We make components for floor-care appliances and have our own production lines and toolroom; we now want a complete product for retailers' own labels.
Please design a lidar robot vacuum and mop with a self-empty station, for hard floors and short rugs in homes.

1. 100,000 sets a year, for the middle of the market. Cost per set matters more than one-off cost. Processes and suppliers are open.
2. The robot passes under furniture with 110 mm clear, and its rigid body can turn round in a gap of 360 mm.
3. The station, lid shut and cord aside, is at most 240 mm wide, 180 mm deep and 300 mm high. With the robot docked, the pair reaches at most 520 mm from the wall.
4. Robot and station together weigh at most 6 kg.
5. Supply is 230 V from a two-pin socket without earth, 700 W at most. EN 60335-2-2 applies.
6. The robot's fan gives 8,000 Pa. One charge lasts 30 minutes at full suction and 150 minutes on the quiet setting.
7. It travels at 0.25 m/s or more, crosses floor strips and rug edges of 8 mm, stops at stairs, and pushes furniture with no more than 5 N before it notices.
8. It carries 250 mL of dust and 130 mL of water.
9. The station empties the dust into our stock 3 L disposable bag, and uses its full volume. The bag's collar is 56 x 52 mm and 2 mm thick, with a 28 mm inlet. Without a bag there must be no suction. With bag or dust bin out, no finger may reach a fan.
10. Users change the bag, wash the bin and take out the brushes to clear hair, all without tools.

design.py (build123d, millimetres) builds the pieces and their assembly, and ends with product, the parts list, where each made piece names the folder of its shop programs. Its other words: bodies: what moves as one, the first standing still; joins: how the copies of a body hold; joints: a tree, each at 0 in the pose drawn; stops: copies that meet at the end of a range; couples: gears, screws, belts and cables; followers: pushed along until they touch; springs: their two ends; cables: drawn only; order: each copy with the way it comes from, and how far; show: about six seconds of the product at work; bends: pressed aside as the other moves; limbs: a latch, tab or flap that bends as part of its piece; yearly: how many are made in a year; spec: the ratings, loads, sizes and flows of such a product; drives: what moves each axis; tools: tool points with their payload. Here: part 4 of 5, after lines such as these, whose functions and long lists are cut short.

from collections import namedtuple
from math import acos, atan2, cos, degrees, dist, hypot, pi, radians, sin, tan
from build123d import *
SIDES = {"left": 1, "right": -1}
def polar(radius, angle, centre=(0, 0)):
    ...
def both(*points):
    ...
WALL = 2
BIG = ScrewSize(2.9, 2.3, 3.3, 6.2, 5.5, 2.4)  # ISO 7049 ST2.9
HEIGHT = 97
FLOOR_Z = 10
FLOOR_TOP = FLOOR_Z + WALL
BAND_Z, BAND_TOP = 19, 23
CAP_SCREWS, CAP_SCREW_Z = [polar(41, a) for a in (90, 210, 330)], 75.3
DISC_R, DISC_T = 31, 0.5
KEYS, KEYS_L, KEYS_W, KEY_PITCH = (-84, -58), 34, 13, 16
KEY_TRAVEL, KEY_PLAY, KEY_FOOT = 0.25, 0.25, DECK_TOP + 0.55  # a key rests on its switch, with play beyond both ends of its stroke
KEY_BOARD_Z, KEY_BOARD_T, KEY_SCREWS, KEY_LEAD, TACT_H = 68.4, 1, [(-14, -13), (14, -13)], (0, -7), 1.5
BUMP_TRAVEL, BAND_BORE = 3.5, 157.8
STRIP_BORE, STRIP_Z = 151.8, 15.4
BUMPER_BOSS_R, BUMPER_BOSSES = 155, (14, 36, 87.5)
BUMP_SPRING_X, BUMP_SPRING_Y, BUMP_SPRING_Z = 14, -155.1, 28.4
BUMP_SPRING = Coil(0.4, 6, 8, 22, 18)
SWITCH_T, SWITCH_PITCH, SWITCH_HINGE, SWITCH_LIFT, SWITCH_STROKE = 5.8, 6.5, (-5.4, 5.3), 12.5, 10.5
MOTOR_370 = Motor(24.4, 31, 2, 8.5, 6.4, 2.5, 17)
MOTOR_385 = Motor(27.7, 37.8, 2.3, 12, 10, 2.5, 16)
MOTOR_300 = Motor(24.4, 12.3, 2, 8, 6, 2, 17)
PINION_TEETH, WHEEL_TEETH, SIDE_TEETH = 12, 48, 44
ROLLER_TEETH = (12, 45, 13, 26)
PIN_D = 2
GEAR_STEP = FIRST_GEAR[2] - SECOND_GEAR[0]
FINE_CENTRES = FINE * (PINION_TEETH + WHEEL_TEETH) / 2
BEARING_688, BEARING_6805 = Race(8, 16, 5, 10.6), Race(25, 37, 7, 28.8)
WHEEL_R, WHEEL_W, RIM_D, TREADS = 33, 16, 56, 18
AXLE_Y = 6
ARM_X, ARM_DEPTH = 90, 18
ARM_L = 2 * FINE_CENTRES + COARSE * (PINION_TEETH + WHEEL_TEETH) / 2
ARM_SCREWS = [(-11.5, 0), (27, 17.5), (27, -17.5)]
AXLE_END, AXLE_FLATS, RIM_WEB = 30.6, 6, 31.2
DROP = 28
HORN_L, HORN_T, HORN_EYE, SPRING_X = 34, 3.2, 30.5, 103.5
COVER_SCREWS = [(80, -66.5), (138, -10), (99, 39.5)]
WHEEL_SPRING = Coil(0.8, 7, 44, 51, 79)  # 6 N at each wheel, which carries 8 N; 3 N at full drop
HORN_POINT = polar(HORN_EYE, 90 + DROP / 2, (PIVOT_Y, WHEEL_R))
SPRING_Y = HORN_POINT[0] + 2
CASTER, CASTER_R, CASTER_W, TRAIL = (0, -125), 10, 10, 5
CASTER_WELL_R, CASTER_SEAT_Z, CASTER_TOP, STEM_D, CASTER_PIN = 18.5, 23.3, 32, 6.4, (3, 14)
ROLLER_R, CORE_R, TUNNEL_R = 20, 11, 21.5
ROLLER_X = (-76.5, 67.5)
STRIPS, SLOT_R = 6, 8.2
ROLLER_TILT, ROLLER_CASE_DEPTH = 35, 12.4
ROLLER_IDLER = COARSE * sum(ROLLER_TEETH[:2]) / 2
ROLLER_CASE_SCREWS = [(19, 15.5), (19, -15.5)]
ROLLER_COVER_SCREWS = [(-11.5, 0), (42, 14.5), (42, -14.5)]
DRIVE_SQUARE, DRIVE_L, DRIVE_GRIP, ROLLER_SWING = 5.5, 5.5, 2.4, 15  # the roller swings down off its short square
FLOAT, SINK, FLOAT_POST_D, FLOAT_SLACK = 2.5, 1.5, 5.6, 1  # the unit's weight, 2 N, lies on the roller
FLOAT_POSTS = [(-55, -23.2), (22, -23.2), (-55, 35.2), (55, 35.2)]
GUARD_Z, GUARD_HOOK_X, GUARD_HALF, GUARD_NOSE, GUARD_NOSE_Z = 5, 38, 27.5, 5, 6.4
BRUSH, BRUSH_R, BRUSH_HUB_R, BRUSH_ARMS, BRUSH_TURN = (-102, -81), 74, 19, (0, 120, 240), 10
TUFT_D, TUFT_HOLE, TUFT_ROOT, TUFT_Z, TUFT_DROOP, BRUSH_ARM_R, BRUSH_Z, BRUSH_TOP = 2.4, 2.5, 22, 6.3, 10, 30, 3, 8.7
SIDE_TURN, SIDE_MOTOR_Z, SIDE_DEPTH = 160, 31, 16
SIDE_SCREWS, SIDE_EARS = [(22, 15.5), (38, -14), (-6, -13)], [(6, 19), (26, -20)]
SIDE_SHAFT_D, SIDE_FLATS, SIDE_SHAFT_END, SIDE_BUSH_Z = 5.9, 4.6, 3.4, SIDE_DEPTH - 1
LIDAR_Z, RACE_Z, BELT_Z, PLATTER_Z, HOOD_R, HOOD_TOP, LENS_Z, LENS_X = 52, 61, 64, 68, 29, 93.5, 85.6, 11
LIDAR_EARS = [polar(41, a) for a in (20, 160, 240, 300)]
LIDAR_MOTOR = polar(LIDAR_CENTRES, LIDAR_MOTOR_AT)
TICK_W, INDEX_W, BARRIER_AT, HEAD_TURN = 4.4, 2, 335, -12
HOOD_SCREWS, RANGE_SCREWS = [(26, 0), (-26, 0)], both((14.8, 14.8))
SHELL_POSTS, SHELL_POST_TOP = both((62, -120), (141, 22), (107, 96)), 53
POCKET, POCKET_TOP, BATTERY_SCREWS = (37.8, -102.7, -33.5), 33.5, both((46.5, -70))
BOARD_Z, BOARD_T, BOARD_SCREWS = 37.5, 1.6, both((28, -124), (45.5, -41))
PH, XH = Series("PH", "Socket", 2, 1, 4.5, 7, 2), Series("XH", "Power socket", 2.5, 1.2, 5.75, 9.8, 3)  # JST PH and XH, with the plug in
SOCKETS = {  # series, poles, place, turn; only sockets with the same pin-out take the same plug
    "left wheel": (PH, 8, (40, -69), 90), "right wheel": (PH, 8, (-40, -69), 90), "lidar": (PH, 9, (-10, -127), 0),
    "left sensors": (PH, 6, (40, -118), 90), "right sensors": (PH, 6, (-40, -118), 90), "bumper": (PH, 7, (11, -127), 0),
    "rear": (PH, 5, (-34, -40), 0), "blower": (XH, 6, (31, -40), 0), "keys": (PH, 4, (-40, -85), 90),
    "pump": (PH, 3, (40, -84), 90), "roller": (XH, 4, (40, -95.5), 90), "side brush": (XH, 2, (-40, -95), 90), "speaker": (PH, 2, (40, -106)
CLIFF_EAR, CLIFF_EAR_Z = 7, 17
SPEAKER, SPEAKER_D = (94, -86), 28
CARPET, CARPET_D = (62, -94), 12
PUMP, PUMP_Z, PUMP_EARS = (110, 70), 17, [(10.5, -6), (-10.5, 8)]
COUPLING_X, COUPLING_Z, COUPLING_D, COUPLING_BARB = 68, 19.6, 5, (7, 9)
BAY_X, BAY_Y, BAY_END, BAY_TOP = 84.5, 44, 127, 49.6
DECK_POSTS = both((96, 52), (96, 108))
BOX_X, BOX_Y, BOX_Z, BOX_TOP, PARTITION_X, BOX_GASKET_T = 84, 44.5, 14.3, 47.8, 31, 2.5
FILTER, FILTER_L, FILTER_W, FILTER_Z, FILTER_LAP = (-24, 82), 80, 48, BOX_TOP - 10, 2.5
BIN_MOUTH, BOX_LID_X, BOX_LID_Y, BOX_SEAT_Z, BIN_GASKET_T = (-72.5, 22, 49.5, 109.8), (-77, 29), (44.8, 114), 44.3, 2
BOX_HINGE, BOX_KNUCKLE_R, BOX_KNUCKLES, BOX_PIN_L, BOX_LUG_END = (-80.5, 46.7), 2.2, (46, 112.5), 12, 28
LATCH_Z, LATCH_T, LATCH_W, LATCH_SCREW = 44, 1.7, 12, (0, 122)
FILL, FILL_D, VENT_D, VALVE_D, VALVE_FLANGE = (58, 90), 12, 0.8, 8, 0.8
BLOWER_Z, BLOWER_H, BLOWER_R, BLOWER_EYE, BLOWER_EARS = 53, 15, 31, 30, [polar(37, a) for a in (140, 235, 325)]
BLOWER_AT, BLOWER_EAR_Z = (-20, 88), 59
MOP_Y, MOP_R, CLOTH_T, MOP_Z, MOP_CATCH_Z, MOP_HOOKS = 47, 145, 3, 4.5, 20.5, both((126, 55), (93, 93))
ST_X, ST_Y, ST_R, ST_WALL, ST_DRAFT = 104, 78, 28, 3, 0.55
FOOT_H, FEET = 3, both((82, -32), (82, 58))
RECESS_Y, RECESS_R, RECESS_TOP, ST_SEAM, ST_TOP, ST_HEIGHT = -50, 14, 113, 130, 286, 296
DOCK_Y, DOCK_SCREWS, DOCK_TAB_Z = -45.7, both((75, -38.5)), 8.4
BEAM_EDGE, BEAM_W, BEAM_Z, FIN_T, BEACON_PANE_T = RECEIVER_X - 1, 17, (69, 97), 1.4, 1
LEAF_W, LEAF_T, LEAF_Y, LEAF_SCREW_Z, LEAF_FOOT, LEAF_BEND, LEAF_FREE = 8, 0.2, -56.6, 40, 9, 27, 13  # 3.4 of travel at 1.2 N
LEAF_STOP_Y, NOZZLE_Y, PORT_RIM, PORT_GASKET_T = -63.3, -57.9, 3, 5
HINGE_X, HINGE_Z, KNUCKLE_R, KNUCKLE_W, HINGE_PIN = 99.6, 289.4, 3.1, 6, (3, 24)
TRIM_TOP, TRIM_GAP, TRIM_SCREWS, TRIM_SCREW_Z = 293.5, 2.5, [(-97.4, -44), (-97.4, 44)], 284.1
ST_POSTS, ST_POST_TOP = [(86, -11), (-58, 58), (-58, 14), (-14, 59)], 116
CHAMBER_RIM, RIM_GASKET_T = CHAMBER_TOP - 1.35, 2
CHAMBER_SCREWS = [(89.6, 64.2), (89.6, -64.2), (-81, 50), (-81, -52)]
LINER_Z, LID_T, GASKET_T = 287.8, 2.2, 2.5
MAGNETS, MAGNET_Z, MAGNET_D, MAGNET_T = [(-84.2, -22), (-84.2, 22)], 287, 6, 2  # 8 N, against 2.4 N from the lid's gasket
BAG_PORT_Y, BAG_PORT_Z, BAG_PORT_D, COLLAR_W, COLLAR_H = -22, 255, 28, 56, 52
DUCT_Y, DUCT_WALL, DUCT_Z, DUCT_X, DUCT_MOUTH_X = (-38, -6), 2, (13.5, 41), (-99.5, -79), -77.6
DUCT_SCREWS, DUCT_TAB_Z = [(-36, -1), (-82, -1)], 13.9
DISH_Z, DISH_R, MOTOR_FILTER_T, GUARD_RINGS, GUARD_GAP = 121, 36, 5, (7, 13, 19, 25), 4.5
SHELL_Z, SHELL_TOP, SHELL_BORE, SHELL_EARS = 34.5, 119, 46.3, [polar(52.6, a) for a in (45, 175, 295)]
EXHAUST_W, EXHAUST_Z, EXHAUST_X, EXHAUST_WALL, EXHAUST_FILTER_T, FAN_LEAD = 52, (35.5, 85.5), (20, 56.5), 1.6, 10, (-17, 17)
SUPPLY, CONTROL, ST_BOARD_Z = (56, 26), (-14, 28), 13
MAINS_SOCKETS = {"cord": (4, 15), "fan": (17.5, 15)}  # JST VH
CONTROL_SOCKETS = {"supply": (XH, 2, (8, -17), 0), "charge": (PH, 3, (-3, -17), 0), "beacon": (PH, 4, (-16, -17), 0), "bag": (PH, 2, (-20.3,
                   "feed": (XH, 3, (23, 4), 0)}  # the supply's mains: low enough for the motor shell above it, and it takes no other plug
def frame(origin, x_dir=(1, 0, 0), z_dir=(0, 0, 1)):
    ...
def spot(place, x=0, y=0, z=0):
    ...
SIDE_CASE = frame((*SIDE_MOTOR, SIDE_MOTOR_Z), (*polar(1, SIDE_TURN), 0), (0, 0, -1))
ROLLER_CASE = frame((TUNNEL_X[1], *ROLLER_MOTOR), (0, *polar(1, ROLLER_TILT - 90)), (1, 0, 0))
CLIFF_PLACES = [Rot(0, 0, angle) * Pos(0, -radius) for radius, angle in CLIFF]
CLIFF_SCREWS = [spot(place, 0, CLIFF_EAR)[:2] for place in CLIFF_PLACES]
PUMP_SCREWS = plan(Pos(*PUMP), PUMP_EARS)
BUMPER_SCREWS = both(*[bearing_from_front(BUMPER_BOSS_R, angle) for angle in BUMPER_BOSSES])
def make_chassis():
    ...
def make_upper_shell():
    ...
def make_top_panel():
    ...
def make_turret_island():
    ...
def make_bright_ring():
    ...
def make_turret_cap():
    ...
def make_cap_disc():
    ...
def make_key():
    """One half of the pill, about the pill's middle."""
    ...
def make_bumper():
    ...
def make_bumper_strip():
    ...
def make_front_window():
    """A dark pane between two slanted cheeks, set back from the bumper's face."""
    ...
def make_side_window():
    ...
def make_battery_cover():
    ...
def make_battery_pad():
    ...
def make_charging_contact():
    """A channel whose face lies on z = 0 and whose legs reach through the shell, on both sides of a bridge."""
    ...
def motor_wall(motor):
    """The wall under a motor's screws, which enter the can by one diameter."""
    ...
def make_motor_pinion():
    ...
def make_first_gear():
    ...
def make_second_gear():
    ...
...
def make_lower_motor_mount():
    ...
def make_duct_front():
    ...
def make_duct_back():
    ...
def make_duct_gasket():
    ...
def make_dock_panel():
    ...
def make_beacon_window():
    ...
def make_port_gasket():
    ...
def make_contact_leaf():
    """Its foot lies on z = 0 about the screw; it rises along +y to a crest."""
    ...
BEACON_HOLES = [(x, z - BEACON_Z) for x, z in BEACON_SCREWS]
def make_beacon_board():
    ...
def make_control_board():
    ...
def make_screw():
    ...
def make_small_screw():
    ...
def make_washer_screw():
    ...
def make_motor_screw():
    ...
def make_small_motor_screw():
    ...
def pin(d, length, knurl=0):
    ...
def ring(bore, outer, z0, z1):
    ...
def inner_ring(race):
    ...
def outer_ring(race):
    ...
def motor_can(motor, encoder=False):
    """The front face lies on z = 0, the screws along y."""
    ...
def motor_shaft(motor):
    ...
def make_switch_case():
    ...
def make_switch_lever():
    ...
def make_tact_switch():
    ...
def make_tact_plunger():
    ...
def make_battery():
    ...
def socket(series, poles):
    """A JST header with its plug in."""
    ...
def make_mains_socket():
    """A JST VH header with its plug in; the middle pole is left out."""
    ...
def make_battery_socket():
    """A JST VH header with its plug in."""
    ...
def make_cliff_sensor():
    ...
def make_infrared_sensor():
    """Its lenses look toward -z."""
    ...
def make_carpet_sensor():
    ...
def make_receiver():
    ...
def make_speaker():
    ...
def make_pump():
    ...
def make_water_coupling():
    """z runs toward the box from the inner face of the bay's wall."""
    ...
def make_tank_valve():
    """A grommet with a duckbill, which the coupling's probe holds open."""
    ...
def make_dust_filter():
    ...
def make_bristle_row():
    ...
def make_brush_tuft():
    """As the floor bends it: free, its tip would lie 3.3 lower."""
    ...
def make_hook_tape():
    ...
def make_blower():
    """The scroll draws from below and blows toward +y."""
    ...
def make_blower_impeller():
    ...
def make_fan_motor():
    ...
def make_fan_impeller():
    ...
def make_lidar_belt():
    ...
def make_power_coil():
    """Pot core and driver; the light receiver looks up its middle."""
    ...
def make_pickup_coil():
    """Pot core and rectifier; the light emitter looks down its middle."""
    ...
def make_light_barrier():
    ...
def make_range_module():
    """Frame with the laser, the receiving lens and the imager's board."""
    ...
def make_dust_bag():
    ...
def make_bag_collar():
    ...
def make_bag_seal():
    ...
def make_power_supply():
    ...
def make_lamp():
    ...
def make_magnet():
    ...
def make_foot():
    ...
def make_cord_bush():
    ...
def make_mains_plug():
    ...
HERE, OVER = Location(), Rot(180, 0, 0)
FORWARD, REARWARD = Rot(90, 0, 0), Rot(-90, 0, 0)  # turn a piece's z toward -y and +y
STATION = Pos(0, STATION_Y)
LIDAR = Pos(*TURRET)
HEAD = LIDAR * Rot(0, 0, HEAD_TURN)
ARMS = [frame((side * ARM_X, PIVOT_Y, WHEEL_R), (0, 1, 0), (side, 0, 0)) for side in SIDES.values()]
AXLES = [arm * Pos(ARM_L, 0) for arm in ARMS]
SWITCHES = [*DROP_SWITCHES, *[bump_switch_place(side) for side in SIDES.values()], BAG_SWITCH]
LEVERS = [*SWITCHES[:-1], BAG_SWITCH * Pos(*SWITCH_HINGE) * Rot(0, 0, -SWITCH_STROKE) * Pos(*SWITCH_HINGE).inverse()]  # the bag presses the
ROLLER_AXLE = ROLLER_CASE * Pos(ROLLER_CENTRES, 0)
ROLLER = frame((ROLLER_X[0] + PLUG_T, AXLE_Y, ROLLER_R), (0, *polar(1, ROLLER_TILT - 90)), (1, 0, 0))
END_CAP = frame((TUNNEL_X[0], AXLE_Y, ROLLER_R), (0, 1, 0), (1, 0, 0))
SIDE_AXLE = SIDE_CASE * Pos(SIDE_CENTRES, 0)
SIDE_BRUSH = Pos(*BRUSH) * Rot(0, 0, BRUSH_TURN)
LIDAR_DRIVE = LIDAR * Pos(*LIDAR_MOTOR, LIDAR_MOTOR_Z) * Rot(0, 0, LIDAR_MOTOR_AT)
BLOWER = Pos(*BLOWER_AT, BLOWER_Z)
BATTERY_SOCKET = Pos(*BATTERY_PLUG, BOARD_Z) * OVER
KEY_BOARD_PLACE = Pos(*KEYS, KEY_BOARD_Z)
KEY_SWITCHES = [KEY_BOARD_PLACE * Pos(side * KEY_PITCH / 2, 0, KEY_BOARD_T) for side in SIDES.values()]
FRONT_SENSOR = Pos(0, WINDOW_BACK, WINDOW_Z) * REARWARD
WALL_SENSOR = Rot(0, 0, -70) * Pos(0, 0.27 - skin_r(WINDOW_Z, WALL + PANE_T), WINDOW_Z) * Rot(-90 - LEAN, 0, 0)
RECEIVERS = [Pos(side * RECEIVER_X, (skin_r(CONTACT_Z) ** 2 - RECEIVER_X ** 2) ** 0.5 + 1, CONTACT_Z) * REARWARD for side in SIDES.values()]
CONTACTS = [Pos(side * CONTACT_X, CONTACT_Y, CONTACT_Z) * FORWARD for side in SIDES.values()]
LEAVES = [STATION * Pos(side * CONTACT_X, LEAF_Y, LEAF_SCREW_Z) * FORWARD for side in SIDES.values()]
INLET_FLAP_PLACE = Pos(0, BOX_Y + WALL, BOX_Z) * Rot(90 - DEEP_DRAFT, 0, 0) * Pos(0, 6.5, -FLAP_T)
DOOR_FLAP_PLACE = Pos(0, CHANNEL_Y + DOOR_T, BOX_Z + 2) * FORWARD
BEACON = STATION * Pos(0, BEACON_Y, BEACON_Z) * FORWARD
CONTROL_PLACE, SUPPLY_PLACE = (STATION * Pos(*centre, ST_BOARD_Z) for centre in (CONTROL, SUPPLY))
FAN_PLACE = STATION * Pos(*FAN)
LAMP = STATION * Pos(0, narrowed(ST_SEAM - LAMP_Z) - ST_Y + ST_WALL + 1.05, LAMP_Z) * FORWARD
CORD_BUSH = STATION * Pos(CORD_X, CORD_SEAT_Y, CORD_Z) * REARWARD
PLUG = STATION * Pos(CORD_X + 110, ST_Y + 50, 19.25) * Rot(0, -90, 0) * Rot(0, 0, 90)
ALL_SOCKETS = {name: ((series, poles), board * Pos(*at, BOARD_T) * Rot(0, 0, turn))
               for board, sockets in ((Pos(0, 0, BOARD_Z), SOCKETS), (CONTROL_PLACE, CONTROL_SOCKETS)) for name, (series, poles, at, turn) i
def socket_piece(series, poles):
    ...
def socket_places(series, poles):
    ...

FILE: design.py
def socket_copy(name):
    kind = ALL_SOCKETS[name][0]
    return f"{socket_piece(*kind)}-{[key for key, (other, _) in ALL_SOCKETS.items() if other == kind].index(name) + 1}"


def down(points, z, place=HERE):
    return [place * Pos(x, y, z) for x, y in points]


def up(points, z, place=HERE):
    return [place * Pos(x, y, z) * OVER for x, y in points]


def motor_screws(motor, place):
    return down([(0, way * motor.pitch / 2) for way in (1, -1)], motor_wall(motor), place)


FASTENERS = {
    "Screw": {
        "left wheel": down([(0, 0)], RIM_WEB + WALL, AXLES[0]), "right wheel": down([(0, 0)], RIM_WEB + WALL, AXLES[1]),
        "wheel covers": down(both(*COVER_SCREWS), WHEEL_R + WALL), "deck": down(DECK_POSTS, BAY_TOP + WALL),
        "blower": down(BLOWER_EARS, BLOWER_EAR_Z + WALL, Pos(*BLOWER_AT)), "board": down(BOARD_SCREWS, BOARD_Z + BOARD_T),
        "lidar": up(LIDAR_EARS, LIDAR_Z, LIDAR), "shell": up(SHELL_POSTS, SHELL_POST_TOP - WALL), "battery": up(BATTERY_SCREWS, FLOOR_Z),
        "station boards": down(ST_BOARD_SCREWS, ST_BOARD_Z + BOARD_T, STATION), "duct": down(DUCT_SCREWS, DUCT_TAB_Z + 2.1, STATION),
        "motor shell": up(SHELL_EARS, SHELL_TOP - WALL, FAN_PLACE), "chamber": up(ST_POSTS, ST_POST_TOP - WALL, STATION),
        "housing": down(CHAMBER_SCREWS, ST_TOP, STATION)},
    "Small screw": {
        "left arm": down(ARM_SCREWS, ARM_DEPTH - 0.3, ARMS[0]), "right arm": down(ARM_SCREWS, ARM_DEPTH - 0.3, ARMS[1]),
        "side cover": down(SIDE_SCREWS, SIDE_DEPTH - 0.3, SIDE_CASE), "side case": up(SIDE_EARS, SIDE_DEPTH - WALL, SIDE_CASE),
        "roller case": down(ROLLER_CASE_SCREWS, WALL, ROLLER_CASE),
        "roller cover": down(ROLLER_COVER_SCREWS, ROLLER_CASE_DEPTH - 0.3, ROLLER_CASE), "cliff": down(CLIFF_SCREWS, CLIFF_EAR_Z + WALL),
        "pump": down(PUMP_SCREWS, PUMP_Z + WALL), "cap": down(CAP_SCREWS, CAP_SCREW_Z, LIDAR), "keys": up(KEY_SCREWS, 0, KEY_BOARD_PLACE),
        "range": down(RANGE_SCREWS, PLATTER_Z + 2 * WALL, HEAD), "hood": up(HOOD_SCREWS, PLATTER_Z, HEAD),
        "strip": up(BUMPER_SCREWS, STRIP_Z + 1.9), "latch": down([LATCH_SCREW], LATCH_Z + LATCH_T),
        "leaves": [leaf * Pos(0, 0, LEAF_T) for leaf in LEAVES], "beacon": up(BEACON_HOLES, 0, BEACON),
        "dock panel": down(DOCK_SCREWS, DOCK_TAB_Z + 2.05, STATION), "trim": up(TRIM_SCREWS, TRIM_SCREW_Z, STATION)},
    "Washer screw": {"caster": down([CASTER], CASTER_TOP + 0.2), "float": down(FLOAT_POSTS, ROLLER_R + WALL + FLOAT)},
    "Motor screw": {"left": motor_screws(MOTOR_370, ARMS[0]), "right": motor_screws(MOTOR_370, ARMS[1]), "roller": motor_screws(MOTOR_385, ROLLER_CASE)},
    "Small motor screw": {"side": motor_screws(MOTOR_300, SIDE_CASE), "lidar": motor_screws(MOTOR_300, LIDAR_DRIVE)}}


def fastener_places(kind):
    return [place for places in FASTENERS[kind].values() for place in places]


def screws(kind, use):
    """The copies of a screw that serve one use."""
    uses = [name for name, places in FASTENERS[kind].items() for _ in places]
    return [f"{kind}-{k + 1}" for k, name in enumerate(uses) if name == use]


def copies_of(piece, places):
    return [place * piece for place in places]


if __name__ == "__main__":
    assembly = Compound(children=[
        STATION * make_station_base(),  # Station base-1
        STATION * make_station_housing(),  # Station housing-1
        STATION * make_station_lid(),  # Station lid-1
        STATION * make_lid_liner(),  # Lid liner-1
        STATION * Pos(0, 0, LINER_Z - GASKET_T) * make_lid_gasket(),  # Lid gasket-1
        STATION * make_top_trim(),  # Top trim-1
        *copies_of(make_magnet(), [*down(MAGNETS, MAGNET_Z - 0.1 - MAGNET_T, STATION), *down(MAGNETS, MAGNET_Z + 0.1, STATION)]),  # Magnet
        STATION * make_bag_chamber(),  # Bag chamber-1
        STATION * Pos(0, 0, CHAMBER_RIM) * make_rim_gasket(),  # Rim gasket-1
        STATION * BAG_PLACE * make_bag_holder(),  # Bag holder-1
        STATION * BAG_PLACE * make_bag_collar(),  # Bag collar-1
        STATION * BAG_PLACE * make_bag_seal(),  # Bag seal-1
        STATION * make_dust_bag(),  # Dust bag-1
        FAN_PLACE * Pos(0, 0, DISH_Z + WALL) * make_motor_filter(),  # Motor filter-1
        FAN_PLACE * make_filter_cage(),  # Filter cage-1
        FAN_PLACE * make_motor_shell(),  # Motor shell-1
        FAN_PLACE * Pos(EXHAUST_X[1] + 2 - EXHAUST_FILTER_T, 0) * Plane.YZ.location * make_exhaust_filter(),  # Exhaust filter-1
        FAN_PLACE * make_upper_motor_mount(),  # Upper motor mount-1
        FAN_PLACE * make_lower_motor_mount(),  # Lower motor mount-1
        FAN_PLACE * make_fan_motor(),  # Fan motor-1
        FAN_PLACE * make_fan_impeller(),  # Fan impeller-1
        STATION * make_duct_front(),  # Duct front-1
        STATION * make_duct_back(),  # Duct back-1
        STATION * Pos(DUCT_MOUTH_X - 0.8, BAG_PORT_Y, BAG_PORT_Z) * Plane.YZ.location * make_duct_gasket(),  # Duct gasket-1
        STATION * make_dock_panel(),  # Dock panel-1
        *copies_of(make_beacon_window(), [STATION * Pos(0, DOCK_Y + BEACON_PANE_T) * FORWARD, STATION * Pos(0, DOCK_Y) * Rot(0, 0, 180) * FORWARD]),  # Beacon window
        *copies_of(make_port_gasket(), [STATION * Pos(0, y) * FORWARD for y in (NOZZLE_Y, DOCK_Y + WALL + PORT_GASKET_T)]),  # Port gasket
        *copies_of(make_contact_leaf(), LEAVES),  # Contact leaf
        BEACON * make_beacon_board(),  # Beacon board-1
        CONTROL_PLACE * make_control_board(),  # Control board-1
        SUPPLY_PLACE * make_power_supply(),  # Power supply-1
        *copies_of(make_mains_socket(), down(MAINS_SOCKETS.values(), BOARD_T, CONTROL_PLACE)),  # Mains socket
        LAMP * make_lamp(),  # Indicator lamp-1
        CORD_BUSH * make_cord_bush(),  # Cord bush-1
        PLUG * make_mains_plug(),  # Mains plug-1
        *copies_of(make_foot(), down(FEET, FOOT_H, STATION)),  # Foot
        *copies_of(pin(*HINGE_PIN, knurl=KNUCKLE_W), [STATION * Pos(HINGE_X, way * PIN_Y, HINGE_Z) * Rot(-90 * way, 0, 0) for way in (1, -1)]),  # Hinge pin
        HERE * make_chassis(),  # Chassis-1
        HERE * make_upper_shell(),  # Upper shell-1
        HERE * make_top_panel(),  # Top panel-1
        HERE * make_turret_island(),  # Turret island-1
        LIDAR * make_bright_ring(),  # Bright ring-1
        LIDAR * make_turret_cap(),  # Turret cap-1
        LIDAR * Pos(0, 0, HEIGHT - DISC_T) * make_cap_disc(),  # Cap disc-1
        *copies_of(make_key(), [Pos(*KEYS) * Rot(0, 0, turn) for turn in (0, 180)]),  # Key
        KEY_BOARD_PLACE * make_key_board(),  # Key board-1
        *copies_of(make_tact_switch(), KEY_SWITCHES),  # Key switch
        *copies_of(make_tact_plunger(), KEY_SWITCHES),  # Key switch plunger
        HERE * make_bumper(),  # Bumper-1
        HERE * make_bumper_strip(),  # Bumper strip-1
        HERE * make_front_window(),  # Front window-1
        HERE * make_side_window(),  # Side window-1
        *copies_of(make_infrared_sensor(), [FRONT_SENSOR, WALL_SENSOR]),  # Infrared sensor
        *copies_of(make_bumper_spring(), [Pos(side * BUMP_SPRING_X, BUMP_SPRING_Y, BUMP_SPRING_Z) * REARWARD for side in SIDES.values()]),  # Bumper spring
        *copies_of(make_switch_case(), SWITCHES),  # Microswitch
        *copies_of(make_switch_lever(), LEVERS),  # Microswitch lever
        ARMS[0] * make_wheel_arm(),  # Left wheel arm-1
        ARMS[1] * make_right_wheel_arm(),  # Right wheel arm-1
        *copies_of(make_arm_cover(), ARMS),  # Arm cover
        *copies_of(motor_can(MOTOR_370, encoder=True), ARMS),  # Wheel motor
        *copies_of(motor_shaft(MOTOR_370), ARMS),  # Wheel motor shaft
        *copies_of(make_motor_pinion(), [*ARMS, SIDE_CASE]),  # Motor pinion
        *copies_of(make_first_gear(), [*[case * Pos(FINE_CENTRES, 0) for case in (*ARMS, SIDE_CASE)], SIDE_CASE * Pos(SIDE_PINS[1], 0, GEAR_STEP)]),  # First gear
        *copies_of(make_second_gear(), [arm * Pos(ARM_PINS[1], 0) for arm in ARMS]),  # Second gear
        *copies_of(make_axle_gear(), AXLES),  # Axle gear
        *copies_of(pin(PIN_D, ARM_DEPTH), [arm * Pos(x, 0, 1) for arm in ARMS for x in ARM_PINS]),  # Arm pin
        *copies_of(inner_ring(BEARING_688), [*[axle * Pos(0, 0, ARM_DEPTH) for axle in AXLES], ROLLER_AXLE * Pos(0, 0, WALL - BEARING_688.width)]),  # Bearing inner ring
        *copies_of(outer_ring(BEARING_688), [*[axle * Pos(0, 0, ARM_DEPTH) for axle in AXLES], ROLLER_AXLE * Pos(0, 0, WALL - BEARING_688.width)]),  # Bearing outer ring
        *copies_of(make_wheel_rim(), AXLES),  # Wheel rim
        *copies_of(make_tyre(), AXLES),  # Tyre
        HERE * make_wheel_cover(),  # Left wheel cover-1
        HERE * make_right_wheel_cover(),  # Right wheel cover-1
        *copies_of(make_wheel_spring(), [Pos(side * SPRING_X, SPRING_Y, HORN_POINT[1]) * REARWARD for side in SIDES.values()]),  # Wheel spring
        Pos(*CASTER) * make_caster_fork(),  # Caster fork-1
        Pos(CASTER[0], CASTER[1] + TRAIL, CASTER_R) * Rot(0, 90, 0) * make_caster_wheel(),  # Caster wheel-1
        Pos(CASTER[0] - CASTER_PIN[1] / 2, CASTER[1] + TRAIL, CASTER_R) * Rot(0, 90, 0) * pin(*CASTER_PIN),  # Caster pin-1
        HERE * make_roller_housing(),  # Roller housing-1
        HERE * make_snout_gasket(),  # Snout gasket-1
        ROLLER_CASE * make_roller_case(),  # Roller case-1
        ROLLER_CASE * make_roller_case_cover(),  # Roller case cover-1
        ROLLER_CASE * motor_can(MOTOR_385),  # Roller motor-1
        ROLLER_CASE * motor_shaft(MOTOR_385),  # Roller motor shaft-1
        ROLLER_CASE * make_roller_pinion(),  # Roller pinion-1
        ROLLER_CASE * Pos(ROLLER_IDLER, 0) * make_roller_idler(),  # Roller idler-1
        ROLLER_CASE * Pos(ROLLER_IDLER, 0, 1) * pin(PIN_D, 12),  # Idler pin-1
        ROLLER_AXLE * make_roller_gear(),  # Roller gear-1
        ROLLER * make_roller_core(),  # Roller core-1
        *copies_of(make_roller_blade(), [ROLLER * Rot(0, 0, k * 360 / STRIPS) for k in range(0, STRIPS, 2)]),  # Roller blade
        *copies_of(make_bristle_row(), [ROLLER * Rot(0, 0, k * 360 / STRIPS) for k in range(1, STRIPS, 2)]),  # Bristle row
        ROLLER * Pos(0, 0, CORE_L) * OVER * make_drive_plug(),  # Drive plug-1
        ROLLER * make_idle_plug(),  # Idle plug-1
        END_CAP * make_roller_end_cap(),  # Roller end cap-1
        END_CAP * Pos(0, 0, 1.2) * ring(4, 8, 0, 4),  # Roller bush-1
        HERE * make_roller_guard(),  # Roller guard-1
        frame((ROLLER_X[0] + PLUG_T, AXLE_Y + 20, GUARD_Z), (0, 1, 0), (1, 0, 0)) * make_guard_lip(),  # Guard lip-1
        SIDE_CASE * make_side_case(),  # Side case-1
        SIDE_CASE * make_side_case_cover(),  # Side case cover-1
        SIDE_CASE * motor_can(MOTOR_300),  # Side motor-1
        SIDE_CASE * motor_shaft(MOTOR_300),  # Side motor shaft-1
        *copies_of(pin(PIN_D, SIDE_DEPTH), [SIDE_CASE * Pos(x, 0, 1) for x in SIDE_PINS]),  # Side pin
        SIDE_AXLE * make_side_gear(),  # Side gear-1
        SIDE_AXLE * Pos(0, 0, SIDE_BUSH_Z) * ring(6, 10, 0, 6),  # Side bush-1
        SIDE_BRUSH * make_brush_hub(),  # Brush hub-1
        *copies_of(make_brush_tuft(), [SIDE_BRUSH * tuft_place(angle) for angle in BRUSH_ARMS]),  # Brush tuft
        LIDAR * make_lidar_base(),  # Lidar base-1
        HEAD * make_lidar_rotor(),  # Lidar rotor-1
        HEAD * make_lidar_hood(),  # Lidar hood-1
        HEAD * make_range_module(),  # Range module-1
        LIDAR * Pos(0, 0, RACE_Z) * inner_ring(BEARING_6805),  # Lidar inner ring-1
        LIDAR * Pos(0, 0, RACE_Z) * outer_ring(BEARING_6805),  # Lidar outer ring-1
        LIDAR_DRIVE * motor_can(MOTOR_300),  # Lidar motor-1
        LIDAR_DRIVE * motor_shaft(MOTOR_300),  # Lidar motor shaft-1
        LIDAR * Pos(*LIDAR_MOTOR) * make_lidar_pulley(),  # Lidar pulley-1
        LIDAR * make_lidar_belt(),  # Lidar belt-1
        LIDAR * make_power_coil(),  # Power coil-1
        LIDAR * make_pickup_coil(),  # Pickup coil-1
        LIDAR * Rot(0, 0, BARRIER_AT) * make_light_barrier(),  # Light barrier-1
        HERE * make_blower_deck(),  # Blower deck-1
        Pos(*FILTER, BAY_TOP - BOX_GASKET_T) * make_box_gasket(),  # Box gasket-1
        Pos(*BLOWER_AT, BAY_TOP + WALL) * make_blower_gasket(),  # Blower gasket-1
        BLOWER * make_blower(),  # Blower-1
        BLOWER * make_blower_impeller(),  # Blower impeller-1
        HERE * make_box(),  # Box-1
        HERE * make_box_floor(),  # Box floor-1
        HERE * make_box_lid(),  # Box lid-1
        Pos(0, 0, BOX_TOP - WALL - BIN_GASKET_T) * make_bin_gasket(),  # Bin gasket-1
        *copies_of(pin(PIN_D, BOX_PIN_L, knurl=BOX_PIN_L / 2), [Pos(BOX_HINGE[0], y, BOX_HINGE[1]) * way
                                                                for (_, y), way in zip(box_hinge_spans(0, BOX_PIN_L), (FORWARD, REARWARD))]),  # Box pin
        HERE * make_port_frame(),  # Port frame-1
        INLET_FLAP_PLACE * make_inlet_flap(),  # Inlet flap-1
        DOOR_FLAP_PLACE * make_emptying_flap(),  # Emptying flap-1
        HERE * make_box_latch(),  # Box latch-1
        Pos(*FILTER, FILTER_Z) * make_dust_filter(),  # Dust filter-1
        Pos(*FILL, BOX_TOP) * make_fill_plug(),  # Fill plug-1
        Pos(COUPLING_X, BOX_Y + 0.05, COUPLING_Z) * REARWARD * make_tank_valve(),  # Tank valve-1
        Pos(COUPLING_X, BAY_Y, COUPLING_Z) * REARWARD * make_water_coupling(),  # Water coupling-1
        Pos(*PUMP, PUMP_Z) * make_pump(),  # Water pump-1
        HERE * make_mop_plate(),  # Mop plate-1
        HERE * make_mop_cloth(),  # Mop cloth-1
        *copies_of(make_hook_tape(), down([*both((70, 66)), (0, 120)], CLOTH_T)),  # Hook tape
        Pos(0, sum(POCKET[1:]) / 2, FLOOR_TOP) * make_battery(),  # Battery-1
        Pos(0, sum(POCKET[1:]) / 2, POCKET_TOP - 4) * make_battery_pad(),  # Battery pad-1
        HERE * make_battery_cover(),  # Battery cover-1
        Pos(0, 0, BOARD_Z) * make_main_board(),  # Main board-1
        BATTERY_SOCKET * make_battery_socket(),  # Battery socket-1
        *copies_of(socket(PH, 2), socket_places(PH, 2)),  # Socket 2P
        *copies_of(socket(PH, 3), socket_places(PH, 3)),  # Socket 3P
        *copies_of(socket(PH, 4), socket_places(PH, 4)),  # Socket 4P
        *copies_of(socket(PH, 5), socket_places(PH, 5)),  # Socket 5P
        *copies_of(socket(PH, 6), socket_places(PH, 6)),  # Socket 6P
        *copies_of(socket(PH, 7), socket_places(PH, 7)),  # Socket 7P
        *copies_of(socket(PH, 8), socket_places(PH, 8)),  # Socket 8P
        *copies_of(socket(PH, 9), socket_places(PH, 9)),  # Socket 9P
        *copies_of(socket(XH, 2), socket_places(XH, 2)),  # Power socket 2P
        *copies_of(socket(XH, 3), socket_places(XH, 3)),  # Power socket 3P
        *copies_of(socket(XH, 4), socket_places(XH, 4)),  # Power socket 4P
        *copies_of(socket(XH, 6), socket_places(XH, 6)),  # Power socket 6P
        *copies_of(make_cliff_sensor(), CLIFF_PLACES),  # Cliff sensor
        Pos(*CARPET) * make_carpet_sensor(),  # Carpet sensor-1
        *copies_of(make_receiver(), RECEIVERS),  # Docking receiver
        *copies_of(make_charging_contact(), CONTACTS),  # Charging contact
        Pos(*SPEAKER, FLOOR_TOP) * make_speaker(),  # Speaker-1
        *copies_of(make_screw(), fastener_places("Screw")),  # Screw
        *copies_of(make_small_screw(), fastener_places("Small screw")),  # Small screw
        *copies_of(make_washer_screw(), fastener_places("Washer screw")),  # Washer screw
        *copies_of(make_motor_screw(), fastener_places("Motor screw")),  # Motor screw
        *copies_of(make_small_motor_screw(), fastener_places("Small motor screw")),  # Small motor screw
    ])


# What each piece is
GREY, GLOSS, BLACK, DARK_PANE, WHITE, ORANGE = "#45464a plastic", "#34353a gloss plastic", "black plastic", "#08080c gloss plastic", "white plastic", "#e8641e plastic"
POM = "acetal (POM)"

MADE = {
    ("ABS", GREY): ["Chassis", "Upper shell", "Bumper", "Bumper strip", "Battery cover", "Port frame", "Mop plate"],
    ("ABS", GLOSS): ["Top panel", "Turret island", "Turret cap", "Station lid"],
    ("ABS", "#77787d plastic"): ["Key"],
    ("ABS", "chrome"): ["Bright ring", "Top trim"],
    ("ABS", BLACK): ["Left wheel cover", "Right wheel cover", "Wheel rim", "Roller housing", "Roller guard", "Lidar hood", "Blower deck", "Bag holder",
                     "Duct front", "Duct back", "Lid liner", "Filter cage"],
    ("ABS V0", GREY): ["Station base", "Station housing"],
    ("ABS V0", "#26272a plastic"): ["Bag chamber", "Dock panel"],
    ("PC", DARK_PANE): ["Front window", "Side window", "Beacon window"],
    ("PC", "#4a4d55 plastic"): ["Box", "Box floor", "Box lid"],
    ("PA6-GF30", BLACK): ["Left wheel arm", "Right wheel arm", "Arm cover", "Roller case", "Roller case cover", "Side case", "Side case cover",
                          "Lidar base", "Lidar rotor"],
    ("PA6", BLACK): ["Caster fork", "Brush hub"],
    ("PA6", WHITE): ["Motor pinion", "Second gear", "Roller idler", "Side gear"],
    (POM, WHITE): ["First gear", "Axle gear", "Roller pinion", "Roller gear", "Lidar pulley", "Caster wheel"],
    (POM, ORANGE): ["Drive plug", "Idle plug", "Roller end cap", "Box latch"],
    ("PP", ORANGE): ["Roller core"],
    ("PP V0", BLACK): ["Motor shell"],
    ("TPE", "black rubber"): ["Tyre", "Roller blade"],
    ("silicone", "black rubber"): ["Fill plug"],
    ("rubber EPDM", "black rubber"): ["Upper motor mount", "Lower motor mount", "Guard lip", "Inlet flap", "Emptying flap", "Snout gasket"],
    ("foam", "black foam"): ["Lid gasket", "Rim gasket", "Duct gasket", "Port gasket", "Bin gasket", "Box gasket", "Blower gasket", "Battery pad", "Motor filter",
                             "Exhaust filter"],
    ("fabric", "#4aa3d8 fabric"): ["Mop cloth"],
    ("aluminium 5052-H32", "brushed aluminium"): ["Cap disc"],
    ("brass C260", "nickel"): ["Charging contact"],
    ("phosphor bronze", "nickel"): ["Contact leaf"],
    ("spring steel", "steel"): ["Wheel spring"],
    ("stainless steel 304", "stainless steel"): ["Bumper spring"],
    ("FR4", "green circuit board"): ["Main board", "Key board", "Control board", "Beacon board"]}


def unit(name, material, finish, grams, **more):
    return {"bought": name, "material": material, "finish": finish, "grams": grams, **more}


def motor_unit(piece, name, motor, grams):
    name, pitch = f"{name}, knurled shaft", {2: 0.4, 2.5: 0.45}[motor.screw]
    threads = [{"male": False, "d": motor.screw, "pitch": pitch, "from": [0, way * motor.pitch / 2, 0], "to": [0, way * motor.pitch / 2, -3]} for way in (1, -1)]
    return {piece: unit(name, "steel", "zinc steel", grams, threads=threads), f"{piece} shaft": unit(name, "steel", "steel", 0.5)}


def two_parts(name, fixed, moving):
    return {part[0]: unit(name, *part[1:]) for part in (fixed, moving)}


PIECES = {name: {"folder": name.lower().replace(" ", "_"), "material": material, "finish": finish} for (material, finish), names in MADE.items() for name in names}
PIECES["Contact leaf"]["flexible"] = True
PIECES.update({
    **motor_unit("Wheel motor", "brushed DC motor 370, 14.4 V, 5400 rpm, 3.5 mN m, stall 18 mN m, with magnetic encoder", MOTOR_370, 58),
    **motor_unit("Roller motor", "brushed DC motor RS-385, 14.4 V, 9500 rpm, 8 mN m, stall 45 mN m", MOTOR_385, 75),
    **motor_unit("Side motor", "brushed DC motor RF-300, 14.4 V, 9000 rpm, 0.6 mN m, stall 3 mN m", MOTOR_300, 22),
    **motor_unit("Lidar motor", "brushed DC motor RF-300, 5 V, 1900 rpm, 0.6 mN m, stall 3 mN m", MOTOR_300, 22),
    **two_parts("brushless blower motor 14.4 V 45 W, 40000 rpm, 8000 Pa, with driver and speed output", ("Blower", "PBT-GF30", BLACK, 105), ("Blower impeller", "PBT-GF30", WHITE, 15)),
    **two_parts("universal vacuum motor 230 V 680 W, 35000 rpm, double insulated, with thermostat and thermal fuse",
                ("Fan motor", "steel", "zinc steel", 940), ("Fan impeller", "aluminium", "aluminium", 40)),
    "Power coil": unit("wireless power transmitter module, 14 mm pot core, 5 V 1.5 W, with infrared data receiver", "ferrite", BLACK, 4),
    "Pickup coil": unit("wireless power receiver module, 14 mm pot core, 5 V 1 W, with infrared data emitter", "ferrite", BLACK, 3),
    **two_parts("lever microswitch D2F size, 12.8 x 6.5 x 5.8, 30 V 1 A", ("Microswitch", "pbt", BLACK, 0.5), ("Microswitch lever", "stainless steel 301", "stainless steel", 0.1)),
    **two_parts("tactile switch 5.2 x 5.2 x 1.5, surface mount, 1.6 N", ("Key switch", "pbt", "stainless steel", 0.1), ("Key switch plunger", "brass", "brass", 0.02)),
    **{f"{name} {part} ring": {"bought": f"BEARING {size}"} for name, size in (("Bearing", 688), ("Lidar", 6805)) for part in ("inner", "outer")},
    **{socket_piece(series, poles): unit(f"JST {series.name} header with plug, {poles} poles, {series.amps} A", "nylon", "white nylon", poles * series.pitch / 16)
       for (series, poles), _ in ALL_SOCKETS.values()},
    socket_piece(XH, 3): unit("JST XH header with plug, 3 poles with the middle one left out, 250 V 3 A", "nylon", "white nylon", 0.5),
    "Battery socket": unit("JST VH header with plug, 3 poles at 3.96, 10 A", "nylon", "white nylon", 1.5),
    "Mains socket": unit("JST VH header with plug, 2 poles at 7.92, 250 V 10 A", "nylon", "white nylon", 1),
    "Battery": unit("lithium-ion pack of four 18650 cells, 14.4 V 3200 mAh, with protection board and thermistor", "steel", "#2a62c8 plastic", 195),
    "Range module": unit("laser triangulation range module, 5 V 1 W, 785 nm, class 1", "aluminium", "black anodised", 32),
    "Light barrier": unit("slotted light barrier, gap 2.8", "PC", BLACK, 0.4),
    "Lidar belt": unit("round drive belt 1.5 mm, NBR 70, endless, 167 long", "rubber NBR", "black rubber", 0.35, flexible=True),  # pulls the motor's shaft with 0.9 N
    "Cliff sensor": unit("infrared cliff sensor module 3.3 V, 90 mm", "PC", DARK_PANE, 3),
    "Infrared sensor": unit("infrared distance sensor module 3.3 V", "PC", DARK_PANE, 3),
    "Carpet sensor": unit("ultrasonic floor sensor module 3.3 V, 300 kHz", "aluminium", BLACK, 3),
    "Docking receiver": unit("infrared receiver 38 kHz in a 5 mm slit holder", "PC", DARK_PANE, 0.6),
    "Speaker": unit("mylar voice speaker, 28 round, 8 ohm, 1 W", "zinc steel", "zinc steel", 5.5),
    "Water pump": unit("micro diaphragm pump 5 V 0.5 W, two outlets", "POM", WHITE, 16),
    "Water coupling": unit("bulkhead tube elbow for 3 mm tube", "POM", WHITE, 0.5),
    "Tank valve": unit("duckbill grommet valve 8 mm", "silicone", "white rubber", 0.3),
    "Dust filter": unit("pleated filter H11 with mesh, 80 x 48 x 10", "paper", "white paper", 12),
    "Bristle row": unit("strip brush with T back, nylon 0.2", "PA6", BLACK, 3),
    "Brush tuft": unit("nylon bristle bundle 2.4 x 52", "PA6", BLACK, 0.25),
    "Hook tape": unit("self-adhesive hook-and-loop tape, 20 wide", "fabric", "black fabric", 1.5),
    "Roller bush": unit("sintered bronze bush 4 x 8 x 4", "sintered bronze", "bronze", 1),
    "Side bush": unit("sintered bronze bush 6 x 10 x 6", "sintered bronze", "bronze", 2),
    "Dust bag": unit("disposable nonwoven dust bag 3 L", "fabric", "white fabric", 22),
    "Bag collar": unit("disposable nonwoven dust bag 3 L", "PP", WHITE, 6),
    "Bag seal": unit("disposable nonwoven dust bag 3 L", "foam", "white foam", 0.1),
    "Power supply": unit("open frame power supply 230 V to 19 V, 1 A, 19 W", "circuit board", "green circuit board", 55),
    "Mains plug": unit("moulded two-pin mains plug to CEE 7/17, 250 V 10 A, on 1.5 m of H05VV-F 2 x 0.75", "pvc", BLACK, 145),
    "Cord bush": unit("snap-in cord grip and grommet for a 6 mm mains cord", "pa6", BLACK, 1.2),
    "Indicator lamp": {"bought": "LED 3", "finish": WHITE},
    "Foot": {"bought": "FOOT 10x3"},
    "Arm pin": {"bought": "ISO2338 2x18"}, "Side pin": {"bought": "ISO2338 2x16"}, "Idler pin": {"bought": "ISO2338 2x12"},
    "Hinge pin": unit("knurled pin 3 x 24", "steel", "zinc steel", 1.3), "Box pin": unit("knurled pin 2 x 12", "stainless steel 304", "stainless steel", 0.3),
    "Caster pin": unit("plain pin 3 x 14", "stainless steel 304", "stainless steel", 0.8),
    "Magnet": {"bought": "MAGNET 6x2"},
    "Screw": {"bought": "TAPPING 2.9x9.5"}, "Small screw": {"bought": "TAPPING 2.2x6.5"},
    "Motor screw": {"bought": "ISO7045 M2.5x5"}, "Small motor screw": {"bought": "ISO7045 M2x4"},  # both with a locking patch
    "Washer screw": unit("washer-head tapping screw 2.9 x 8", "steel", "zinc steel", 1, threads=[{"male": True, "d": BIG.d, "pitch": -1.3, "from": [0, 0, 0], "to": [0, 0, -8]}])})


# Order of assembly
ABOVE, BELOW, FRONT, REAR, LEFT, RIGHT = [0, 0, 1], [0, 0, -1], [0, -1, 0], [0, 1, 0], [1, 0, 0], [-1, 0, 0]
BAG = ["Dust bag-1", "Bag collar-1", "Bag seal-1"]
BAG_WAY = [-sin(radians(ST_DRAFT)), 0, cos(radians(ST_DRAFT))]  # up the chamber's wall


def many(piece, *numbers):
    return [f"{piece}-{k}" for k in numbers]


def put(copies, way=None, travel=30, **more):
    step = {"put": [copies] if isinstance(copies, str) else copies, **more}
    return {**step, "from": way, "travel": travel} if way else step


def built(name, steps, way=None, travel=30, **more):
    """A group that is put together aside and then fitted."""
    return [{"group": name, "steps": steps}, put(f"@{name}", way, travel, **more)]


def wheel_module(name, k):
    out, inward = ([way * SIDES[name], 0, 0] for way in (1, -1))
    return built(f"{name} wheel module", [
        put(f"{name.title()} wheel arm-1"), put(many("Wheel motor", k) + many("Wheel motor shaft", k), inward, 15), put(screws("Motor screw", name), out),
        put(many("Arm pin", 2 * k - 1, 2 * k), out), *[put(f"{gear}-{k}", out) for gear in ("Motor pinion", "First gear", "Second gear", "Axle gear")],
        *built(f"{name} arm cover", [put(f"Arm cover-{k}"), put([f"Bearing inner ring-{k}", f"Bearing outer ring-{k}"], inward, 12)], out, 20),
        put(screws("Small screw", f"{name} arm"), out),
        *built(f"{name} tyred wheel", [put(f"Wheel rim-{k}"), put(f"Tyre-{k}", in_place="poured")], out, 20),  # the tyre is moulded on
        put(screws("Screw", f"{name} wheel"), out)], ABOVE, 70)


def switch(k):
    return put([f"Microswitch-{k}", f"Microswitch lever-{k}"], ABOVE, 50)


SIDE_DRIVE = [
    put("Side case-1"), put(["Side motor-1", "Side motor shaft-1"], ABOVE, 12), put(screws("Small motor screw", "side"), BELOW), put(many("Side pin", 1, 2), BELOW),
    *[put(gear, BELOW) for gear in ("Motor pinion-3", "First gear-3", "First gear-4")],
    *built("side cover", [put("Side case cover-1"), put("Side bush-1", ABOVE, 15), put("Side gear-1", ABOVE, 20)], BELOW, 15), put(screws("Small screw", "side cover"), BELOW)]
ROLLER_UNIT = [
    put("Roller housing-1"), put("Snout gasket-1", REAR, 10),
    *built("roller drive", [put("Roller case-1"), put(["Bearing inner ring-3", "Bearing outer ring-3"], LEFT, 20), put(["Roller motor-1", "Roller motor shaft-1"], RIGHT, 15),
                            put(screws("Motor screw", "roller"), LEFT)], LEFT, 50),
    put(screws("Small screw", "roller case"), LEFT), *[put(part, LEFT) for part in ("Idler pin-1", "Roller gear-1", "Roller pinion-1", "Roller idler-1", "Roller case cover-1")],
    put(screws("Small screw", "roller cover"), LEFT)]
ROLLER_BRUSH = built("roller brush", [
    put("Roller core-1"), put("Drive plug-1", LEFT, 15), put(many("Roller blade", 1, 2, 3) + many("Bristle row", 1, 2, 3), RIGHT, 150), put("Idle plug-1", RIGHT, 15),
    *built("end cap", [put("Roller end cap-1"), put("Roller bush-1", LEFT, 10)], RIGHT, 12)],
    turn={"at": [ROLLER_X[1] - DRIVE_GRIP, AXLE_Y, ROLLER_R / 2], "axis": FRONT, "angle": ROLLER_SWING},
    path=[[-4 * cos(radians(ROLLER_SWING)), 0, -4 * sin(radians(ROLLER_SWING))], [0, 0, -45]])
LIDAR_UNIT = [
    put("Lidar base-1"), put(["Lidar motor-1", "Lidar motor shaft-1"], BELOW, 15), put(screws("Small motor screw", "lidar"), ABOVE), put("Lidar pulley-1", ABOVE),
    put("Light barrier-1", ABOVE), put("Power coil-1", ABOVE),
    *built("lidar head", [put("Lidar rotor-1"), put(["Lidar inner ring-1", "Lidar outer ring-1"], BELOW, 15), put("Pickup coil-1", ABOVE), put("Range module-1", ABOVE),
                          put(screws("Small screw", "range"), ABOVE), put("Lidar hood-1", ABOVE), put(screws("Small screw", "hood"), BELOW)], ABOVE, 20),
    put("Lidar belt-1", in_place="wound")]  # endless, and stretched over both pulleys
TOP = [
    put("Upper shell-1"), put(many("Charging contact", 1, 2), REAR, 20), put(many("Docking receiver", 1, 2), FRONT, 15), put("Turret cap-1", ABOVE),
    put(screws("Small screw", "cap"), ABOVE), *[put(part, ABOVE) for part in ("Cap disc-1", "Turret island-1", "Bright ring-1", "Key-1", "Key-2", "Top panel-1")],
    *built("keys", [put("Key board-1"), *[put([f"Key switch-{k}", f"Key switch plunger-{k}"], ABOVE, 10) for k in (1, 2)]], BELOW, 50),
    put(screws("Small screw", "keys"), BELOW, 55), *built("lidar", LIDAR_UNIT, BELOW, 75), put(screws("Screw", "lidar"), BELOW, 45)]
BOX_LID = [put("Box lid-1"), put("Bin gasket-1", BELOW, 20), put("Dust filter-1", ABOVE, 15)]
BOX = [
    put("Box-1"), put("Inlet flap-1", path=[[0, 3, 0], [0, 0, -35]]), put("Tank valve-1", FRONT, 15), put("Box floor-1", BELOW, 10),
    put("Emptying flap-1", REAR), put("Port frame-1", REAR), put(["Box latch-1", "Fill plug-1"], ABOVE, 15), put(screws("Small screw", "latch"), ABOVE, 15),
    *built("box lid", BOX_LID, ABOVE, 20), put("Box pin-1", FRONT, 20), put("Box pin-2", REAR, 40)]
ROBOT = [
    put("Chassis-1"), put(many("Cliff sensor", 1, 2, 3, 4) + ["Carpet sensor-1", "Speaker-1", "Water pump-1", "Water coupling-1"], ABOVE, 50),
    put(screws("Small screw", "cliff") + screws("Small screw", "pump"), ABOVE, 45), switch(3), switch(4),
    *built("caster", [put("Caster fork-1"), *built("caster axle", [put("Caster wheel-1"), put("Caster pin-1", LEFT)], BELOW, 20)], BELOW), put(screws("Washer screw", "caster"), ABOVE),
    *built("side drive", SIDE_DRIVE, ABOVE, 65), put(screws("Small screw", "side case"), ABOVE, 60),
    *wheel_module("left", 1), *wheel_module("right", 2), put(["Left wheel cover-1", "Right wheel cover-1"], ABOVE, 40), put(screws("Screw", "wheel covers"), ABOVE, 50),
    switch(1), switch(2), put(many("Wheel spring", 1, 2) + many("Bumper spring", 1, 2), ABOVE, 45),
    *built("roller unit", ROLLER_UNIT, ABOVE, 70), put(screws("Washer screw", "float"), ABOVE, 55),
    *built("blower deck", [put("Blower deck-1"), put("Box gasket-1", BELOW), put("Blower gasket-1", ABOVE), put(["Blower-1", "Blower impeller-1"], ABOVE),
                           put(screws("Screw", "blower"), ABOVE)], ABOVE, 50), put(screws("Screw", "deck"), ABOVE),
    *built("main board", [put("Main board-1"), put([socket_copy(name) for name in SOCKETS], ABOVE, 10),
                          put("Battery socket-1", BELOW, 10)], ABOVE, 40), put(screws("Screw", "board"), ABOVE, 45),
    # The top is plugged in while it is held 90 above its seat, the bumper while it lies 165 ahead of its place
    *built("top", TOP, ABOVE, 90), put(screws("Screw", "shell"), BELOW, 62),
    *built("bumper", [put("Bumper-1"), put("Front window-1", REAR, 20), put("Side window-1", LEFT, 20),
                      put("Infrared sensor-1", REAR, 20), put("Infrared sensor-2", LEFT, 20)], path=[[0, 0, 4.3], [0, -165, 0]]),
    put("Bumper strip-1", BELOW), put(screws("Small screw", "strip"), BELOW),
    *[put(part, BELOW, 35) for part in ("Battery pad-1", "Battery-1", "Battery cover-1")], put(screws("Screw", "battery"), BELOW),
    *ROLLER_BRUSH, *built("guard", [put("Roller guard-1"), put("Guard lip-1", BELOW, 10)], BELOW),
    *built("side brush", [put("Brush hub-1"), *[put(f"Brush tuft-{k + 1}", [*polar(cos(radians(TUFT_DROOP)), BRUSH_TURN + angle), -sin(radians(TUFT_DROOP))], 15)
                                                for k, angle in enumerate(BRUSH_ARMS)]], BELOW, 15),
    *built("mop", [put("Mop plate-1"), put(many("Hook tape", 1, 2, 3), BELOW, 10), put("Mop cloth-1", BELOW, 10)], BELOW, 20), *built("box", BOX, REAR, 125)]
DOCK = [
    put("Station base-1"), put(many("Foot", 1, 2, 3, 4), BELOW, 10), put("Indicator lamp-1", path=[[0, 6, 0], [0, 0, 20]]), put("Cord bush-1", REAR, 15),
    *built("dock panel", [put("Dock panel-1"), put(many("Beacon window", 1, 2), FRONT, 15), put("Port gasket-1", FRONT, 10), put("Port gasket-2", REAR, 10),
                          put(many("Contact leaf", 1, 2), FRONT, 15), put(screws("Small screw", "leaves"), FRONT), put("Beacon board-1", REAR, 10), put(screws("Small screw", "beacon"), REAR, 15)],
           path=[[0, 0, 3.2], [0, 19.5, 0], [0, 0, 135]]), put(screws("Small screw", "dock panel"), ABOVE, 135),
    *built("duct", [put("Duct front-1"), put("Duct back-1", REAR, 10), put("Duct gasket-1", LEFT, 10)], path=[[0, 12.5, 0], [0, 0, 125]]), put(screws("Screw", "duct"), ABOVE, 130),
    *built("control board", [put("Control board-1"), put(many("Mains socket", 1, 2) + [socket_copy(name) for name in CONTROL_SOCKETS], ABOVE, 15)], ABOVE, 125),
    put("Power supply-1", ABOVE, 125), put(screws("Screw", "station boards"), ABOVE, 130),
    # The motor and the bag's switch are plugged in while the chamber is held over the open base
    *built("chamber", [put("Bag chamber-1"), put("Rim gasket-1", ABOVE, 10),
                       *built("bag holder", [put("Bag holder-1"), put(["Microswitch-5", "Microswitch lever-5"], [-BAG_WAY[2], 0, BAG_WAY[0]], 10)], path=[[5, 0, 0], [0, 0, 80]]),
                       *built("suction motor", [put("Motor shell-1"), put("Lower motor mount-1", ABOVE, 90), put(["Fan motor-1", "Fan impeller-1"], ABOVE, 90),
                                                put("Upper motor mount-1", ABOVE, 20), put("Exhaust filter-1", LEFT, 15)], BELOW, 15), put(screws("Screw", "motor shell"), BELOW, 95)], ABOVE, 245),
    put(screws("Screw", "chamber"), BELOW, 125),
    *built("housing", [put("Station housing-1"), put(many("Magnet", 1, 2), ABOVE, 10), put("Top trim-1", ABOVE, 10), put(screws("Small screw", "trim"), BELOW, 165)], ABOVE, 160),
    put(screws("Screw", "housing"), ABOVE), put("Motor filter-1", ABOVE, 175), put("Filter cage-1", ABOVE, 170), put(BAG, BAG_WAY, 165),
    *built("lid", [put("Station lid-1"), put(many("Magnet", 3, 4), BELOW, 10), put("Lid liner-1", BELOW, 10), put("Lid gasket-1", BELOW, 10)], ABOVE, 15),
    put("Hinge pin-1", REAR, 45), put("Hinge pin-2", FRONT, 45), put("Mains plug-1", REAR)]


def copies_in(steps):
    return [copy for step in steps for copy in (copies_in(step["steps"]) if "group" in step else step["put"]) if copy[0] != "@"]


# Bodies, joints and drives
MOVING, JOINTS, STOPS, COUPLES, FOLLOWERS, SPRINGS, JOINS = {}, [], [], [], [], [], []


def joint(name, kind, on, copies, at, axis, **more):
    """A body and the joint that carries it; both take the same name."""
    MOVING[name] = copies
    JOINTS.append({"name": name, "type": kind, "on": on, "moves": name, "at": list(at), "axis": list(axis), **more})


def mesh(follower, driver, teeth_driving, teeth_driven, between):
    COUPLES.append({"follows": follower, "drive": driver, "ratio": -teeth_driving / teeth_driven, "between": between})


def stops(name, *ends):
    STOPS.extend({"joint": name, "at": at, "between": list(pair)} for at, *pair in ends)


def joined(how, piece, *others):
    JOINS.extend([piece, other, how] for other in others)


def lever(k, name, pressed_by, on="robot", pressed=0):
    place = SWITCHES[k - 1]
    joint(name, "hinge", on, [f"Microswitch lever-{k}"], spot(place, *SWITCH_HINGE, SWITCH_T / 2),
          [a - b for a, b in zip(spot(place), spot(place, z=1))], range=[-pressed, SWITCH_STROKE - pressed])
    FOLLOWERS.append({"joint": name, "between": [f"Microswitch lever-{k}", pressed_by], "toward": -1})


AWAY = 340  # the robot's run from the station
for k, (name, side) in enumerate(SIDES.items(), 1):
    arm, case, cover, place = f"{name} arm", f"{name.title()} wheel arm-1", f"{name.title()} wheel cover-1", ARMS[k - 1]
    joint(arm, "hinge", "robot", [case, f"Arm cover-{k}", f"Wheel motor-{k}", f"Bearing outer ring-{k}", *many("Arm pin", 2 * k - 1, 2 * k),
                                  *screws("Motor screw", name), *screws("Small screw", arm)], spot(place, z=9), RIGHT, range=[0, DROP], lifted=True)
    stops(arm, (0, case, cover), (DROP, case, cover))
    joint(f"{name} wheel", "hinge", arm, [*[f"{part}-{k}" for part in ("Axle gear", "Wheel rim", "Tyre", "Bearing inner ring")], *screws("Screw", f"{name} wheel")],
          spot(place, ARM_L, 0, 20), LEFT)
    joint(f"{name} second gear", "hinge", arm, [f"Second gear-{k}"], spot(place, ARM_PINS[1], 0, 12), LEFT)
    joint(f"{name} first gear", "hinge", arm, [f"First gear-{k}"], spot(place, ARM_PINS[0], 0, 7), LEFT)
    joint(f"{name} rotor", "hinge", arm, [f"Wheel motor shaft-{k}", f"Motor pinion-{k}"], spot(place), LEFT)
    mesh(f"{name} second gear", f"{name} wheel", WHEEL_TEETH, PINION_TEETH, [f"Second gear-{k}", f"Axle gear-{k}"])
    mesh(f"{name} first gear", f"{name} second gear", WHEEL_TEETH, PINION_TEETH, [f"First gear-{k}", f"Second gear-{k}"])
    mesh(f"{name} rotor", f"{name} first gear", WHEEL_TEETH, PINION_TEETH, [f"Motor pinion-{k}", f"First gear-{k}"])
    lever(k, f"{name} drop switch", case)
    lever(k + 2, f"{name} bumper switch", "Bumper-1")
    # The key only rests on its plunger, and the dome in the switch lifts both back
    joint(f"{name} key", "slide", "robot", [f"Key-{k}", f"Key switch plunger-{k}"], spot(KEY_SWITCHES[k - 1], z=TACT_H), BELOW, range=[-KEY_PLAY, KEY_TRAVEL], holds_by="hand")
    stops(f"{name} key", (-KEY_PLAY, f"Key-{k}", "Top panel-1"), (KEY_TRAVEL, f"Key switch plunger-{k}", f"Key switch-{k}"))
    SPRINGS += [{"copy": f"Wheel spring-{k}", "from": [arm, [side * SPRING_X, SPRING_Y, HORN_POINT[1]]],
                 "to": ["robot", [side * SPRING_X, SPRING_Y + WHEEL_SPRING.fitted, HORN_POINT[1]]]},
                {"copy": f"Bumper spring-{k}", "from": ["bumper", [side * BUMP_SPRING_X, BUMP_SPRING_Y, BUMP_SPRING_Z]],
                 "to": ["robot", [side * BUMP_SPRING_X, BUMP_SPRING_Y + BUMP_SPRING.fitted, BUMP_SPRING_Z]]}]
    joined("press", f"Motor pinion-{k}", f"Wheel motor shaft-{k}")
    joined("press", f"Bearing outer ring-{k}", f"Arm cover-{k}")
    joined("press", f"Bearing inner ring-{k}", f"Axle gear-{k}")
    joined("overmould", f"Tyre-{k}", f"Wheel rim-{k}")
    joined("press", f"Microswitch-{k}", cover)
    joined("press", f"Microswitch-{k + 2}", "Chassis-1")

joint("caster", "hinge", "robot", ["Caster fork-1", "Caster pin-1", *screws("Washer screw", "caster")], (*CASTER, CASTER_TOP - 4), ABOVE)
joint("caster wheel", "hinge", "caster", ["Caster wheel-1"], (CASTER[0], CASTER[1] + TRAIL, CASTER_R), LEFT)
# The bumper also rocks in its play, so that a knock on one corner works only that side's switch
joint("bumper", "slide", "robot", ["Bumper-1", "Bumper strip-1", "Front window-1", "Side window-1", *many("Infrared sensor", 1, 2), *screws("Small screw", "strip")],
      (0, -BUMPER_BOSS_R, BAND_TOP), REAR, range=[0, BUMP_TRAVEL])
stops("bumper", (0, "Bumper-1", "Chassis-1"), (BUMP_TRAVEL, "Bumper-1", "Chassis-1"))
joint("roller housing", "slide", "robot",
      [*[f"{part}-1" for part in ("Roller housing", "Snout gasket", "Roller case", "Roller case cover", "Roller motor", "Idler pin", "Roller end cap", "Roller bush",
                                  "Roller guard", "Guard lip")], "Bearing outer ring-3", *screws("Motor screw", "roller"), *screws("Small screw", "roller case"),
       *screws("Small screw", "roller cover")], (0, AXLE_Y, ROLLER_R), ABOVE, range=[-SINK, FLOAT], holds_by="load", lifted=True)
stops("roller housing", (-SINK, "Roller housing-1", "Chassis-1"), (FLOAT, "Roller housing-1", screws("Washer screw", "float")[0]))
joint("roller", "hinge", "roller housing", ["Roller gear-1", "Bearing inner ring-3", "Roller core-1", "Drive plug-1", "Idle plug-1", *many("Roller blade", 1, 2, 3),
                                            *many("Bristle row", 1, 2, 3)], spot(ROLLER_AXLE), LEFT)
joint("roller idler", "hinge", "roller housing", ["Roller idler-1"], spot(ROLLER_CASE, ROLLER_IDLER, 0, 7), LEFT)
joint("roller rotor", "hinge", "roller housing", ["Roller motor shaft-1", "Roller pinion-1"], spot(ROLLER_CASE), LEFT)
mesh("roller idler", "roller", ROLLER_TEETH[3], ROLLER_TEETH[2], ["Roller idler-1", "Roller gear-1"])
mesh("roller rotor", "roller idler", ROLLER_TEETH[1], ROLLER_TEETH[0], ["Roller pinion-1", "Roller idler-1"])
joint("side brush", "hinge", "robot", ["Side gear-1", "Brush hub-1", *many("Brush tuft", 1, 2, 3)], (*BRUSH, FLOOR_TOP), ABOVE)
joint("side second gear", "hinge", "robot", ["First gear-4"], spot(SIDE_CASE, SIDE_PINS[1], 0, 11), ABOVE)
joint("side first gear", "hinge", "robot", ["First gear-3"], spot(SIDE_CASE, SIDE_PINS[0], 0, 7), ABOVE)
joint("side rotor", "hinge", "robot", ["Side motor shaft-1", "Motor pinion-3"], spot(SIDE_CASE), ABOVE)
mesh("side second gear", "side brush", SIDE_TEETH, PINION_TEETH, ["First gear-4", "Side gear-1"])
mesh("side first gear", "side second gear", WHEEL_TEETH, PINION_TEETH, ["First gear-3", "First gear-4"])
mesh("side rotor", "side first gear", WHEEL_TEETH, PINION_TEETH, ["Motor pinion-3", "First gear-3"])
